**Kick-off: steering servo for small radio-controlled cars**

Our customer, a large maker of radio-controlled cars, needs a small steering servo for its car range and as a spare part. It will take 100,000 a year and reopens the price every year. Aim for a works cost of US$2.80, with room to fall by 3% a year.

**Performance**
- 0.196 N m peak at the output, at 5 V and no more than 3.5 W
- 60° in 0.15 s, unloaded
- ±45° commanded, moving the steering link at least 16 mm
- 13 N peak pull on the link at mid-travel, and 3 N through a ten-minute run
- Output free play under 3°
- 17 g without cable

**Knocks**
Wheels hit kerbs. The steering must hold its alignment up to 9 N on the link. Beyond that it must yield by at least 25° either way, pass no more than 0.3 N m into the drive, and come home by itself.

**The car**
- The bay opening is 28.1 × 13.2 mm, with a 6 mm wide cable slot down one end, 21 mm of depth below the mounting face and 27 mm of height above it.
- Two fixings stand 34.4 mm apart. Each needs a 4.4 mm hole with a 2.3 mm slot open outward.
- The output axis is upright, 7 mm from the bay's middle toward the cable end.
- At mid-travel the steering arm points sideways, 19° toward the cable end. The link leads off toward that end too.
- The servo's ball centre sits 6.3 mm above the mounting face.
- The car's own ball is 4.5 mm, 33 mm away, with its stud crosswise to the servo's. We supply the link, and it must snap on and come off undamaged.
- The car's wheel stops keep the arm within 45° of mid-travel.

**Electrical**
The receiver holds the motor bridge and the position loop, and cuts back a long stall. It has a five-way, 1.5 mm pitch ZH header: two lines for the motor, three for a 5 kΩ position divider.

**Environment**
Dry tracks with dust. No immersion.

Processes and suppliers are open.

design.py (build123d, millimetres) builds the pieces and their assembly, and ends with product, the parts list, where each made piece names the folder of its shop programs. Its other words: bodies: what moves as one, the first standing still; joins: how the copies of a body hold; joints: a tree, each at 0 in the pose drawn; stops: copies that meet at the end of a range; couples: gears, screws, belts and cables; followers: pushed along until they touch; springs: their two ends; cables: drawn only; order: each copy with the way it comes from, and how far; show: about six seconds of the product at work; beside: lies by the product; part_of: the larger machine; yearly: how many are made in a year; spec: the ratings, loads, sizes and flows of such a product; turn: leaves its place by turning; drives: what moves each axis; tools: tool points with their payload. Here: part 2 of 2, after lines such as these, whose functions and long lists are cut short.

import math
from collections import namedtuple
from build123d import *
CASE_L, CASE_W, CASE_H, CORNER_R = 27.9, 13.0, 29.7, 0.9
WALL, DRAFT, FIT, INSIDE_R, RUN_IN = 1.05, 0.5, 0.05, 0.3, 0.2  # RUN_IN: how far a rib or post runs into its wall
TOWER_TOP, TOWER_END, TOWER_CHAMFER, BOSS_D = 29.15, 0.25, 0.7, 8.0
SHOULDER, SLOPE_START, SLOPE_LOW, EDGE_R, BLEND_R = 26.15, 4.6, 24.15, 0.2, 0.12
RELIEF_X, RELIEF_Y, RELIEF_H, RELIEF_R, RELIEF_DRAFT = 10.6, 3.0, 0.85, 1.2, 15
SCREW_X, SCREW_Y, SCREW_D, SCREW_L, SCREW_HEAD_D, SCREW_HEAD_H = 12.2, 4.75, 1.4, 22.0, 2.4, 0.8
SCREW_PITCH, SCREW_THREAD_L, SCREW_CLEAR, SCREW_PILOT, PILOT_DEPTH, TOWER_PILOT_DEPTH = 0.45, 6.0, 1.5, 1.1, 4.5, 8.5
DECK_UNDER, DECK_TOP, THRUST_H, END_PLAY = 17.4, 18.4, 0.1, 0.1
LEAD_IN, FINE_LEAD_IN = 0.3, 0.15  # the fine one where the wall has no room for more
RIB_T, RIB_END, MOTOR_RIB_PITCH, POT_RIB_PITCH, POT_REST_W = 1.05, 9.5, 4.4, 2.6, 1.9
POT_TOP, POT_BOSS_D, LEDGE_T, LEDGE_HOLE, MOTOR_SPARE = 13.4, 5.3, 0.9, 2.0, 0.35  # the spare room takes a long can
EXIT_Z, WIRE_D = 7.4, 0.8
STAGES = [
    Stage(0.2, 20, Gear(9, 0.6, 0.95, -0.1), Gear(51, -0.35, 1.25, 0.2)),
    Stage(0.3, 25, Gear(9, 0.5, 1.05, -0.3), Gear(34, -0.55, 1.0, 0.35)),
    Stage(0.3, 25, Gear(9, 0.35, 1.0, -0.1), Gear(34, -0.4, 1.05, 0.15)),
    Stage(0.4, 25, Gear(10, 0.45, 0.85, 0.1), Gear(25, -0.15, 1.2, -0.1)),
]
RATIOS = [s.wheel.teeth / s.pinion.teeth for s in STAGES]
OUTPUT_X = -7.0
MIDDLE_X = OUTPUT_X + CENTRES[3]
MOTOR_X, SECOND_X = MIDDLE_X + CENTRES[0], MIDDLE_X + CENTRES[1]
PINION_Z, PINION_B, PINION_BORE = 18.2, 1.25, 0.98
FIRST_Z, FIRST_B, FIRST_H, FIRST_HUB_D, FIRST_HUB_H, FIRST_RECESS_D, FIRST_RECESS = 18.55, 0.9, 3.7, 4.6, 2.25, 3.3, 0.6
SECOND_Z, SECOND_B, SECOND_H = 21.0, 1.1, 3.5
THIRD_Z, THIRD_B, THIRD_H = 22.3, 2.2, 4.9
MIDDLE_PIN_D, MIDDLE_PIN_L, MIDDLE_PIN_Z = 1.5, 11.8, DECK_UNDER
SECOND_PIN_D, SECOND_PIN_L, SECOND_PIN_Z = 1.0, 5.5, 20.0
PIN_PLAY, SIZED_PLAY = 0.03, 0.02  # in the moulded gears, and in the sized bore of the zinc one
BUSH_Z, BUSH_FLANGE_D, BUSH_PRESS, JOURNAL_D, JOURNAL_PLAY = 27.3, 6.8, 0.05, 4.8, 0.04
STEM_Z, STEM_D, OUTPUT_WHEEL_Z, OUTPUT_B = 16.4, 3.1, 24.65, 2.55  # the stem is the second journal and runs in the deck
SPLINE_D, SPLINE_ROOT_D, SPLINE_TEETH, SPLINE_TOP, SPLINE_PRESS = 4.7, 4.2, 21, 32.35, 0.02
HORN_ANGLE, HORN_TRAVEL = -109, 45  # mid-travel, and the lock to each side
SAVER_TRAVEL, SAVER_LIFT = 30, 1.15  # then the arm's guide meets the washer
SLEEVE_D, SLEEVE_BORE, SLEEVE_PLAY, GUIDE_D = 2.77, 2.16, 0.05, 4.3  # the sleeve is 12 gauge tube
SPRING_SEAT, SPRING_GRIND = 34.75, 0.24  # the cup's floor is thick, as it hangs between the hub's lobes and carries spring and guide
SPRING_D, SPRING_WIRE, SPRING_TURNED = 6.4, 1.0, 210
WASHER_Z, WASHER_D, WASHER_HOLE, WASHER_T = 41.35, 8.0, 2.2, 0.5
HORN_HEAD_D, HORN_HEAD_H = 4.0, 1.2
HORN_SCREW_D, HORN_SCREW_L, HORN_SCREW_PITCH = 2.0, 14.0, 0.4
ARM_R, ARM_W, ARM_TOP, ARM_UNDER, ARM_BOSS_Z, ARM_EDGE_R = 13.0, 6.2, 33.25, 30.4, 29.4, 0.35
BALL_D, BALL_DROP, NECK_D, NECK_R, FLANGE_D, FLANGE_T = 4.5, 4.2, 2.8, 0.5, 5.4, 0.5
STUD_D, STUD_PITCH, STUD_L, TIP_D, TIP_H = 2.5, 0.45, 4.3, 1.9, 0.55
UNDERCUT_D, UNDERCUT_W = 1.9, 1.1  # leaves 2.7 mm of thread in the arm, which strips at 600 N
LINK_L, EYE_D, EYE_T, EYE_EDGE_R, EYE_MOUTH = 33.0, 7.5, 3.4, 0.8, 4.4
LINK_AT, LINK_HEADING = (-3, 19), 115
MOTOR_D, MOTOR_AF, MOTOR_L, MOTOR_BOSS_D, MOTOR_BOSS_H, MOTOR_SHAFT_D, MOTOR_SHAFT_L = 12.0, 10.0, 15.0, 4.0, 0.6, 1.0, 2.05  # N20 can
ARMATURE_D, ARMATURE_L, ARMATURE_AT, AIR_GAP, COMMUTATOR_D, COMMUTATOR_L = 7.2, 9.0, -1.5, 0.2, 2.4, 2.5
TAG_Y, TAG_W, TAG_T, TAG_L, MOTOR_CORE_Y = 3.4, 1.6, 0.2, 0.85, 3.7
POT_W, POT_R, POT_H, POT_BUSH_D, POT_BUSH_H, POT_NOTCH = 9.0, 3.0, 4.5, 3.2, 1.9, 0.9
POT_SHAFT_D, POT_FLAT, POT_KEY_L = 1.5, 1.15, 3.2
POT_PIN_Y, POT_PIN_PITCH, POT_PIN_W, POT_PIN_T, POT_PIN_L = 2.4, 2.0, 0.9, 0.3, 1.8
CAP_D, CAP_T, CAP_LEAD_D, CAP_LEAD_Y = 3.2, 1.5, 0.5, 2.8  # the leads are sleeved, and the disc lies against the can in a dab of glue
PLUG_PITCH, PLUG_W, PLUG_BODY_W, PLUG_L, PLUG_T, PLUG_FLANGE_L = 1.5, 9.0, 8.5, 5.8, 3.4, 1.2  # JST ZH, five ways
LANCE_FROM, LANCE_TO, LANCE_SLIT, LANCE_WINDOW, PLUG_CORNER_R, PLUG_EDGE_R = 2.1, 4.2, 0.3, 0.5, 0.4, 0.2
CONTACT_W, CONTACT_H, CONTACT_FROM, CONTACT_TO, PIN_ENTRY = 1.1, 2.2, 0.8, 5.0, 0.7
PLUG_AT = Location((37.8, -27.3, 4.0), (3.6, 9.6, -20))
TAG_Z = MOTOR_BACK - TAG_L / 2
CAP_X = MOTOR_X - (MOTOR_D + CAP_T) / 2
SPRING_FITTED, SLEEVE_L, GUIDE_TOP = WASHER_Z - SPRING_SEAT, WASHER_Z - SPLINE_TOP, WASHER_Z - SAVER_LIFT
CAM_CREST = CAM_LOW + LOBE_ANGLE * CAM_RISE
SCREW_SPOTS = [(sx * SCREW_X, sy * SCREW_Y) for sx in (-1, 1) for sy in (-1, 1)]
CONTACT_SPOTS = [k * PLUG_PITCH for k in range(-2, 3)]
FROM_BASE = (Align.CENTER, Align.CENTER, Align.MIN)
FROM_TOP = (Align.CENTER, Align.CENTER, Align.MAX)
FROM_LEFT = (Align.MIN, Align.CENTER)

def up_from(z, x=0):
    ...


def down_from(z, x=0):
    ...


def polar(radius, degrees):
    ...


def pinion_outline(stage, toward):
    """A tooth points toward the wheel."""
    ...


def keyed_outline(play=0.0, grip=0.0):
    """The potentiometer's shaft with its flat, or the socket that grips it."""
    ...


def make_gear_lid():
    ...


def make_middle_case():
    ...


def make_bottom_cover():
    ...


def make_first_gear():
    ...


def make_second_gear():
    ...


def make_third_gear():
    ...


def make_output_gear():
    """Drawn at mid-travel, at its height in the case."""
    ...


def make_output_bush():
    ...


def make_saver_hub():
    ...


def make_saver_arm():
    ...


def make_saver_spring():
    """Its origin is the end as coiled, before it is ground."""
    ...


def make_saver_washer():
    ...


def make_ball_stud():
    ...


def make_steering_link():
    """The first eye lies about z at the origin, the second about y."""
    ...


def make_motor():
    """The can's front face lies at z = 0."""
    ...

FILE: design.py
def make_motor_rotor():
    with BuildPart() as rotor:
        with Locations((0, 0, MOTOR_SHAFT_L)):
            Cylinder(MOTOR_SHAFT_D / 2, MOTOR_L + MOTOR_SHAFT_L - FIT, align=FROM_TOP)
        chamfer(rotor.edges().group_by(Axis.Z)[-1], MOTOR_SHAFT_D / 10)
        with Locations((0, 0, ARMATURE_AT)):
            Cylinder(ARMATURE_D / 2, ARMATURE_L, align=FROM_TOP)
            Cylinder(COMMUTATOR_D / 2, ARMATURE_L + COMMUTATOR_L, align=FROM_TOP)
    return rotor.part


def make_motor_pinion():
    with BuildPart() as pinion:
        extrude(pinion_outline(STAGES[0], 180), PINION_B)
        Cylinder(PINION_BORE / 2, PINION_B, align=FROM_BASE, mode=Mode.SUBTRACT)
        Cone(PINION_BORE / 2 + FIT, PINION_BORE / 2, FINE_LEAD_IN, align=FROM_BASE, mode=Mode.SUBTRACT)
    return pinion.part


def make_capacitor():
    """A disc on edge, with its two leads along +x at z = 0."""
    reach = MOTOR_X - TAG_T / 2 - CAP_X
    with BuildPart() as capacitor:
        with BuildSketch(Plane.YZ), Locations((0, CAP_D / 2 - CAP_LEAD_D)):
            Circle(CAP_D / 2)
        extrude(amount=CAP_T / 2, both=True)
        fillet(capacitor.edges().filter_by(GeomType.CIRCLE), CAP_T / 3)
        with BuildLine() as leads:
            FilletPolyline((reach, -CAP_LEAD_Y), (0, -CAP_LEAD_Y), (0, CAP_LEAD_Y), (reach, CAP_LEAD_Y), radius=2 * CAP_LEAD_D)
        with BuildSketch(Plane((reach, -CAP_LEAD_Y, 0), z_dir=(1, 0, 0))):
            Circle(CAP_LEAD_D / 2)
        sweep(path=leads.line)
    return capacitor.part


def make_potentiometer():
    """The face that lies under the deck's boss is at z = 0; a notch in one side keys it."""
    with BuildPart() as pot:
        with BuildSketch():
            RectangleRounded(POT_W, POT_W, POT_R)
        extrude(amount=-POT_H)
        Cylinder(POT_BUSH_D / 2, POT_BUSH_H, align=FROM_BASE)
        chamfer(pot.faces().filter_by(Plane.XY).sort_by(Axis.Z)[1].outer_wire().edges() + pot.edges().group_by(Axis.Z)[-1], LEAD_IN)
        with Locations((POT_W / 2, 0, 0)):
            Box(2 * POT_NOTCH, RIB_T + FIT, POT_H, align=FROM_TOP, mode=Mode.SUBTRACT)
        with Locations((0, POT_PIN_Y, -POT_H)), GridLocations(POT_PIN_PITCH, 0, 3, 1):
            Box(POT_PIN_W, POT_PIN_T, POT_PIN_L, align=FROM_TOP)
        with Locations((0, 0, WALL - POT_H)):
            Cylinder((POT_SHAFT_D + PIN_PLAY) / 2, 2 * POT_H, align=FROM_BASE, mode=Mode.SUBTRACT)
    return pot.part


def make_potentiometer_shaft():
    shoulder = STEM_Z - POT_TOP
    with BuildPart() as shaft:
        with Locations((0, 0, shoulder)):
            Cylinder(POT_SHAFT_D / 2, shoulder + POT_H - WALL - FIT, align=FROM_TOP)
        with BuildSketch(up_from(shoulder)):
            add(keyed_outline())
        extrude(amount=POT_KEY_L)
        chamfer(shaft.edges().group_by(Axis.Z)[-1], FINE_LEAD_IN)
    return shaft.part


def make_saver_sleeve():
    with BuildPart() as sleeve:
        Cylinder(SLEEVE_D / 2, SLEEVE_L, align=FROM_BASE)
        chamfer(sleeve.edges().filter_by(GeomType.CIRCLE), FIT)
        Cylinder(SLEEVE_BORE / 2, SLEEVE_L, align=FROM_BASE, mode=Mode.SUBTRACT)
    return sleeve.part


def gear_pin(d, length):
    with BuildPart() as pin:
        Cylinder(d / 2, length, align=FROM_BASE)
        chamfer(pin.edges().filter_by(GeomType.CIRCLE), d / 10)
    return pin.part


def make_middle_pin():
    return gear_pin(MIDDLE_PIN_D, MIDDLE_PIN_L)


def make_second_pin():
    return gear_pin(SECOND_PIN_D, SECOND_PIN_L)


def cross_head_screw(d, length, head_d, head_h):
    with BuildPart() as screw:
        Cylinder(head_d / 2, head_h, align=FROM_BASE)
        with Locations((0, 0, head_h - head_d)):
            Sphere(head_d, mode=Mode.INTERSECT)
        fillet(screw.edges().filter_by(GeomType.CIRCLE).filter_by(lambda e: e.is_closed), head_h / 6)
        Cylinder(d / 2, length, align=FROM_TOP)
        chamfer(screw.edges().group_by(Axis.Z)[0], d / 8)
        for plane in (Plane.XZ, Plane.YZ):
            with BuildSketch(plane):
                Polygon((-0.36 * head_d, head_h), (-0.1 * head_d, head_h / 8), (0.1 * head_d, head_h / 8), (0.36 * head_d, head_h), align=None)
            extrude(amount=0.07 * head_d, both=True, mode=Mode.SUBTRACT)
        with Locations((0, 0, head_h / 8)):
            Cone(0.05 * head_d, 0.18 * head_d, head_h, align=FROM_BASE, mode=Mode.SUBTRACT)
    return screw.part


def make_case_screw():
    return cross_head_screw(SCREW_D, SCREW_L, SCREW_HEAD_D, SCREW_HEAD_H)


def make_horn_screw():
    return cross_head_screw(HORN_SCREW_D, HORN_SCREW_L, HORN_HEAD_D, HORN_HEAD_H)


def make_plug():
    """The wires enter at x = 0; the lances that latch the contacts lie on top."""
    with BuildPart() as plug:
        with BuildSketch():
            Rectangle(PLUG_L, PLUG_BODY_W, align=FROM_LEFT)
            Rectangle(PLUG_FLANGE_L, PLUG_W, align=FROM_LEFT)
        extrude(amount=PLUG_T)
        fillet(plug.edges().filter_by(Axis.Z).group_by(Axis.X)[-1] + plug.edges().filter_by(Axis.Z).group_by(Axis.X)[0], PLUG_CORNER_R)
        fillet(plug.edges().filter_by(Plane.XY), PLUG_EDGE_R)
        with Locations(*[(0, y, PLUG_T / 2) for y in CONTACT_SPOTS]):
            Box(CONTACT_TO, CONTACT_W, CONTACT_H, align=(Align.MIN, Align.CENTER, Align.CENTER), mode=Mode.SUBTRACT)
            Box(2 * PLUG_L, PIN_ENTRY, PIN_ENTRY, mode=Mode.SUBTRACT)
        with BuildSketch(down_from(PLUG_T)):
            with Locations(((LANCE_FROM + LANCE_TO) / 2, 0)), GridLocations(0, PLUG_PITCH, 1, 5):
                Rectangle(LANCE_TO - LANCE_FROM, LANCE_SLIT)
            with Locations((LANCE_TO, 0)), GridLocations(0, PLUG_PITCH, 1, 5):
                Rectangle(LANCE_WINDOW, CONTACT_W - 2 * FIT)
        extrude(amount=PLUG_T / 2, mode=Mode.SUBTRACT)
    return plug.part


def make_contact():
    with BuildPart() as contact:
        with BuildSketch(Plane.YZ.offset(CONTACT_FROM)):
            RectangleRounded(CONTACT_W, CONTACT_H, EDGE_R)
        extrude(amount=CONTACT_TO - CONTACT_FROM)
        with BuildSketch(Plane.YZ.offset(LANCE_FROM)):
            Rectangle(PIN_ENTRY, PIN_ENTRY)
        extrude(amount=PLUG_L, mode=Mode.SUBTRACT)
    return contact.part


# ---- Places
STUD_X, STUD_Y = OUTPUT_X + polar(ARM_R, HORN_ANGLE)[0], polar(ARM_R, HORN_ANGLE)[1]
LINK_TILT = math.degrees(math.asin((EYE_D - EYE_T) / 2 / (LINK_L + EYE_D / 2 - EYE_EDGE_R)))
LINK_Z = EYE_D / 2 - LINK_L * math.sin(math.radians(LINK_TILT))

if __name__ == "__main__":
    case_screw, contact = make_case_screw(), make_contact()
    assembly = Compound(children=[
        Location((0, 0, 0)) * make_middle_case(),  # Middle case-1
        Location((0, 0, 0)) * make_gear_lid(),  # Gear lid-1
        Location((0, 0, 0)) * make_bottom_cover(),  # Bottom cover-1
        *[Location((x, y, RELIEF_H), (180, 0, 0)) * case_screw for x, y in SCREW_SPOTS],  # Case screw
        Location((MOTOR_X, 0, DECK_UNDER)) * make_motor(),  # Motor-1
        Location((MOTOR_X, 0, DECK_UNDER)) * make_motor_rotor(),  # Motor rotor-1
        Location((CAP_X, 0, TAG_Z)) * make_capacitor(),  # Capacitor-1
        Location((MOTOR_X, 0, PINION_Z)) * make_motor_pinion(),  # Motor pinion-1
        Location((OUTPUT_X, 0, POT_TOP)) * make_potentiometer(),  # Potentiometer-1
        Location((OUTPUT_X, 0, POT_TOP)) * make_potentiometer_shaft(),  # Potentiometer shaft-1
        Location((MIDDLE_X, 0, MIDDLE_PIN_Z)) * make_middle_pin(),  # Middle pin-1
        Location((SECOND_X, 0, SECOND_PIN_Z)) * make_second_pin(),  # Second pin-1
        Location((MIDDLE_X, 0, FIRST_Z)) * make_first_gear(),  # First gear-1
        Location((SECOND_X, 0, SECOND_Z)) * make_second_gear(),  # Second gear-1
        Location((MIDDLE_X, 0, THIRD_Z)) * make_third_gear(),  # Third gear-1
        Location((OUTPUT_X, 0, 0)) * make_output_gear(),  # Output gear-1
        Location((OUTPUT_X, 0, BUSH_Z)) * make_output_bush(),  # Output bush-1
        Location((OUTPUT_X, 0, 0), HORN_ANGLE) * make_saver_hub(),  # Saver hub-1
        Location((OUTPUT_X, 0, SPLINE_TOP)) * make_saver_sleeve(),  # Saver sleeve-1
        Location((OUTPUT_X, 0, 0), HORN_ANGLE) * make_saver_arm(),  # Saver arm-1
        Location((OUTPUT_X, 0, SPRING_SEAT - SPRING_GRIND), SPRING_TURNED) * make_saver_spring(),  # Saver spring-1
        Location((OUTPUT_X, 0, WASHER_Z)) * make_saver_washer(),  # Saver washer-1
        Location((OUTPUT_X, 0, WASHER_Z + WASHER_T), HORN_ANGLE) * make_horn_screw(),  # Horn screw-1
        Location((STUD_X, STUD_Y, ARM_BOSS_Z)) * make_ball_stud(),  # Ball stud-1
        PLUG_AT * make_plug(),  # Plug-1
        *[PLUG_AT * Location((0, y, PLUG_T / 2)) * contact for y in CONTACT_SPOTS],  # Contact
        Location((*LINK_AT, LINK_Z), LINK_HEADING) * Rotation(0, -LINK_TILT, 0) * make_steering_link(),  # Steering link-1
    ])

# The ribbon's middle core on its way from the case to the plug, and the way across it from black to brown
RIBBON = [
    ((-CASE_L / 2 - 0.3, 0, EXIT_Z), (-1, 0, 0), (0, 1, 0)),
    ((-17.5, -1.5, 6.2), (-0.5, -0.7, -0.5), (0.1, 0.75, -0.65)),
    ((-16.5, -7, 3.8), (0.45, -0.85, -0.3), (0.75, 0.55, -0.35)),
    ((-9, -14, 1.6), (0.93, -0.35, 0), (0.35, 0.93, -0.1)),
    ((2.5, -15.2, 2.3), (1, -0.1, 0), (0.1, 0.95, 0.3)),
    ((12.5, -16.5, 2.3), (0.98, -0.2, 0), (0.15, 0.95, 0.3)),
    ((23, -19.5, 2.8), (0.93, -0.35, 0.1), (0.3, 0.93, 0.2)),
    ((31, -23.5, 4.5), (0.87, -0.45, 0.2), (0.4, 0.9, 0.15)),
]
INSIDE_WALL = -CASE_L / 2 + WALL + INSIDE_R


def core(place, colour, inside):
    """One core of the ribbon, from its solder joint to its contact; place counts from the middle core."""
    outside = [(Vector(at) + Vector(across).normalized() * place * WIRE_D, way) for at, way, across in RIBBON]
    contact_at = PLUG_AT * Location((0, place * PLUG_PITCH, PLUG_T / 2))
    into_plug = [((contact_at * Location((x, 0, 0))).position, Plane(PLUG_AT).x_dir) for x in (-0.5, CONTACT_FROM)]
    way = [*inside, ((INSIDE_WALL, place * WIRE_D, EXIT_Z), (-1, 0, 0)), *outside, *into_plug]
    return {"d": WIRE_D, "finish": f"{colour} plastic", "through": [["case", list(at), list(heading)] for at, heading in way]}


def to_potentiometer(pin):
    return [((OUTPUT_X - pin * POT_PIN_PITCH, POT_PIN_Y - POT_PIN_T / 2, EXIT_Z), (-1, (pin - 2) / 2, 0))]


def to_motor(side):
    """Along the floor, then up between the potentiometer's rests and under its cores."""
    y = side * MOTOR_CORE_Y
    rising = ((OUTPUT_X, (side - 1) * WIRE_D * 1.2, (TAG_Z + EXIT_Z) / 2 - WIRE_D), (-1, -side / 3, 0.9))
    return [*[((x, y, TAG_Z), (-1, 0, 0)) for x in (MOTOR_X - TAG_T / 2, CAP_X)], rising]


MOTOR = "brushed DC motor N20, 10 x 12 x 15, 5 V, 15000 rpm, stall 1.5 mN m at 0.7 A, 1 mm shaft"
POTENTIOMETER = "servo potentiometer 5 kOhm linear, 9 mm, 220 degrees, 1.5 mm D shaft"
PLUG = "JST ZH plug, 5 ways at 1.5 mm, 1 A, with crimp contacts"
UP, DOWN = [0, 0, 1], [0, 0, -1]

product = {
    "name": "Five-wire 17 g steering servo with saver horn",
    "yearly": 100000,
    "pieces": {
        "Middle case": {"folder": "middle_case", "material": "ABS", "finish": "black plastic"},
        "Gear lid": {"folder": "gear_lid", "material": "ABS", "finish": "black plastic"},
        "Bottom cover": {"folder": "bottom_cover", "material": "ABS", "finish": "black plastic"},
        "First gear": {"folder": "first_gear", "material": "acetal (POM)", "finish": "#ece8d8 plastic"},
        "Second gear": {"folder": "second_gear", "material": "PBT-GF30", "finish": "white plastic"},
        "Third gear": {"folder": "third_gear", "material": "zinc", "finish": "zinc"},
        "Output gear": {"folder": "output_gear", "material": "zinc", "finish": "zinc"},
        "Output bush": {"folder": "output_bush", "material": "brass C360", "finish": "brass"},
        "Saver hub": {"folder": "saver_hub", "material": "PA6", "finish": "#e6e6de plastic"},
        "Saver arm": {"folder": "saver_arm", "material": "acetal (POM)", "finish": "#f0f0f0 plastic",
                      "threads": [{"male": False, "d": STUD_D, "pitch": STUD_PITCH, "from": [ARM_R, 0, ARM_BOSS_Z], "to": [ARM_R, 0, ARM_TOP]}]},
        "Saver spring": {"folder": "saver_spring", "material": "spring steel", "finish": "blackened steel"},
        "Saver washer": {"folder": "saver_washer", "material": "steel DC01", "finish": "nickel"},
        "Ball stud": {"folder": "ball_stud", "material": "aluminium 6061", "finish": "anodised aluminium",
                      "threads": [{"male": True, "d": STUD_D, "pitch": STUD_PITCH, "from": [0, 0, UNDERCUT_W], "to": [0, 0, STUD_L]}]},
        "Steering link": {"folder": "steering_link", "material": "PA6", "finish": "black plastic"},
        "Case screw": {"bought": "cross-recess pan head screw for plastics 1.4 x 22", "material": "steel", "finish": "blackened steel",
                       "threads": [{"male": True, "d": SCREW_D, "pitch": -SCREW_PITCH, "from": [0, 0, SCREW_THREAD_L - SCREW_L], "to": [0, 0, -SCREW_L]}]},
        "Horn screw": {"bought": "cross-recess binding head thread-rolling screw M2 x 14", "material": "steel", "finish": "blackened steel",
                       "threads": [{"male": True, "d": HORN_SCREW_D, "pitch": -HORN_SCREW_PITCH, "from": [0, 0, 0], "to": [0, 0, -HORN_SCREW_L]}]},
        "Saver sleeve": {"bought": f"spacer for M2, hard-drawn stainless tube {SLEEVE_D} x {SLEEVE_BORE} x {SLEEVE_L:g}", "material": "stainless steel 304", "finish": "steel"},
        "Middle pin": {"bought": f"hardened and ground dowel pin {MIDDLE_PIN_D} x {MIDDLE_PIN_L}", "material": "hardened steel", "finish": "steel"},
        "Second pin": {"bought": f"hardened and ground dowel pin {SECOND_PIN_D} x {SECOND_PIN_L}", "material": "hardened steel", "finish": "steel"},
        "Motor": {"bought": MOTOR, "material": "steel", "finish": "zinc steel", "grams": 3.2},
        "Motor rotor": {"bought": MOTOR, "material": "steel", "finish": "copper", "grams": 1.5},
        "Motor pinion": {"bought": "brass motor pinion, module 0.2, 9 teeth, for a 1 mm shaft", "material": "brass", "finish": "brass"},
        "Capacitor": {"bought": "ceramic capacitor 100 nF 50 V", "material": "ceramic", "finish": "#c98a2e plastic", "grams": 0.1},
        "Potentiometer": {"bought": POTENTIOMETER, "material": "PBT-GF30", "finish": "green plastic", "grams": 0.8},
        "Potentiometer shaft": {"bought": POTENTIOMETER, "material": "steel", "finish": "steel", "grams": 0.12},
        "Plug": {"bought": PLUG, "material": "PA6", "finish": "#f1f1ec plastic", "grams": 0.12},
        "Contact": {"bought": PLUG, "material": "phosphor bronze", "finish": "tin", "grams": 0.02},
    },
    "bodies": {
        "case": ["Middle case-1"],
        "output": ["Output gear-1", "Potentiometer shaft-1", "Saver hub-1", "Saver sleeve-1", "Saver washer-1", "Horn screw-1", "Saver spring-1"],
        "arm": ["Saver arm-1", "Ball stud-1"],
        "third gear": ["Third gear-1"],
        "second gear": ["Second gear-1"],
        "first gear": ["First gear-1"],
        "rotor": ["Motor rotor-1", "Motor pinion-1"],
    },
    "joins": [
        ["Motor pinion-1", "Motor rotor-1", "press"],  # by the motor's maker, flush with the shaft's end
        ["Motor-1", "Middle case-1", "glue"],
        ["Potentiometer-1", "Middle case-1", "glue"],
        ["Middle pin-1", "Middle case-1", "press"],
        ["Second pin-1", "Middle case-1", "press"],
        ["Saver hub-1", "Output gear-1", "press"],
        ["Output bush-1", "Gear lid-1", "press"],
        ["Capacitor-1", "Motor-1", "solder"],
    ],
    "joints": [
        {"name": "steering", "type": "hinge", "on": "case", "moves": "output", "at": [OUTPUT_X, 0, TOWER_TOP], "axis": UP,
         "range": [-HORN_TRAVEL, HORN_TRAVEL]},  # as commanded; the fin meets its blocks at STOP_ANGLE
        {"name": "saver", "type": "turn-slide", "on": "output", "moves": "arm", "at": [OUTPUT_X, 0, CAM_CREST], "axis": UP,
         "range": {"turn": [-SAVER_TRAVEL, SAVER_TRAVEL], "slide": [0, SAVER_LIFT]}},
        {"name": "third gear", "type": "hinge", "on": "case", "moves": "third gear", "at": [MIDDLE_X, 0, THIRD_Z + THIRD_H / 2], "axis": UP},
        {"name": "second gear", "type": "hinge", "on": "case", "moves": "second gear", "at": [SECOND_X, 0, SECOND_Z + SECOND_H / 2], "axis": UP},
        {"name": "first gear", "type": "hinge", "on": "case", "moves": "first gear", "at": [MIDDLE_X, 0, FIRST_Z + FIRST_H / 2], "axis": UP},
        {"name": "rotor", "type": "hinge", "on": "case", "moves": "rotor", "at": [MOTOR_X, 0, DECK_UNDER], "axis": UP},
    ],
    "couples": [
        {"follows": "third gear", "drive": "steering", "ratio": -RATIOS[3], "between": ["Third gear-1", "Output gear-1"]},
        {"follows": "second gear", "drive": "third gear", "ratio": -RATIOS[2], "between": ["Second gear-1", "Third gear-1"]},
        {"follows": "first gear", "drive": "second gear", "ratio": -RATIOS[1], "between": ["First gear-1", "Second gear-1"]},
        {"follows": "rotor", "drive": "first gear", "ratio": -RATIOS[0], "between": ["Motor pinion-1", "First gear-1"]},
    ],
    "followers": [{"joint": "saver.slide", "between": ["Saver arm-1", "Saver hub-1"], "toward": -1}],
    # The washer ends the arm's lift, and the hub's flanks then end its turn
    "stops": [{"joint": "saver.slide", "at": SAVER_LIFT, "between": ["Saver arm-1", "Saver washer-1"]},
              *[{"joint": "saver.turn", "at": end, "between": ["Saver arm-1", "Saver hub-1"]} for end in (-SAVER_TRAVEL, SAVER_TRAVEL)]],
    "springs": [{"copy": "Saver spring-1", "from": ["arm", [OUTPUT_X, 0, SPRING_SEAT]], "to": ["output", [OUTPUT_X, 0, WASHER_Z]]}],
    # The motor bears stall for seconds only, and a quarter of it for good.
    "drives": [{"joint": "steering", "by": ["Motor-1", "Motor rotor-1"], "rated": 0.05, "peak": 0.199, "speed": 445, "brake": False}],
    "tools": [{"on": "Ball stud-1", "at": [STUD_X, STUD_Y, ARM_BOSS_Z - BALL_DROP], "payload_kg": 1.5}],
    # Motor rail: 5 V, 0.7 A at stall, either polarity, from the H-bridge on the car's receiver, by the red and black cores.
    # Sensor rail: 3.3 V, 0.7 mA from the receiver, by the brown and white cores; the yellow core returns the wiper to its input.
    # The cores are AWG 28 and the contacts bear 1 A. The receiver closes the loop and cuts back a long stall; the servo has no board, brake or stop button.
    "cables": [
        core(2, "#6b3a2a", to_potentiometer(1)),
        core(1, "#e0a818", to_potentiometer(0)),
        core(0, "#e2e2e6", to_potentiometer(-1)),
        core(-1, "#e23a36", to_motor(1)),
        core(-2, "black", to_motor(-1)),
    ],

    "order": [
        {"put": ["Middle case-1"]},
        {"put": ["Middle pin-1", "Second pin-1"], "from": UP, "travel": 12},
        {"group": "motor", "steps": [
            {"put": ["Motor-1", "Motor rotor-1"]},
            {"put": ["Motor pinion-1"], "from": UP, "travel": 5},
            {"put": ["Capacitor-1"], "from": [-1, 0, 0], "travel": 10},
        ]},
        {"put": ["@motor"], "from": DOWN, "travel": 20},
        {"put": ["Potentiometer-1", "Potentiometer shaft-1"], "from": DOWN, "travel": 20},
        {"put": ["Bottom cover-1"], "from": DOWN, "travel": 14},  # after the five cores are soldered on and laid in their notch; the case then stands on it
        {"put": ["First gear-1"], "from": UP, "travel": 12},
        {"put": ["Second gear-1"], "from": UP, "travel": 10},
        {"put": ["Third gear-1"], "from": UP, "travel": 10},
        {"put": ["Output gear-1"], "from": UP, "travel": 14},  # the potentiometer is first turned to its middle, flat toward the motor
        {"group": "lid", "steps": [{"put": ["Gear lid-1"]}, {"put": ["Output bush-1"], "from": DOWN, "travel": 14}]},
        {"put": ["@lid"], "from": UP, "travel": 16},
        {"put": [f"Case screw-{n}" for n in range(1, 5)], "from": DOWN, "travel": 25},
        {"put": ["Saver hub-1"], "from": UP, "travel": 6},
        {"put": ["Saver sleeve-1"], "from": UP, "travel": 6},
        {"group": "arm", "steps": [{"put": ["Saver arm-1"]}, {"put": ["Ball stud-1"], "from": DOWN, "travel": 8}]},
        {"put": ["@arm"], "from": UP, "travel": 20},
        {"put": ["Saver spring-1"], "from": UP, "travel": 10},
        {"put": ["Saver washer-1"], "from": UP, "travel": 4},
        {"put": ["Horn screw-1"], "from": UP, "travel": 16},
        {"put": ["Plug-1", *[f"Contact-{n}" for n in range(1, 6)]], "from": [1, 0, 0], "travel": 10},  # comes crimped to the ribbon
        {"put": ["Steering link-1"], "from": UP, "travel": 10},
    ],
    "show": [
        {"move": {"steering": HORN_TRAVEL}, "seconds": 1.0},
        {"move": {"steering": -HORN_TRAVEL}, "seconds": 1.8},
        {"move": {"steering": 0}, "seconds": 1.0},
        {"move": {"saver.turn": SAVER_TRAVEL}, "seconds": 0.6},
        {"move": {"saver.turn": -SAVER_TRAVEL}, "seconds": 1.1},
        {"move": {"saver.turn": 0}, "seconds": 0.5},
    ],
    "beside": ["Steering link-1"],
    "part_of": "radio-controlled car",
    "spec": {"grams": 17, "volts": 5, "watts": 3.5, "loads": [{"joint": "steering", "newton_metres": 0.196}]},
}
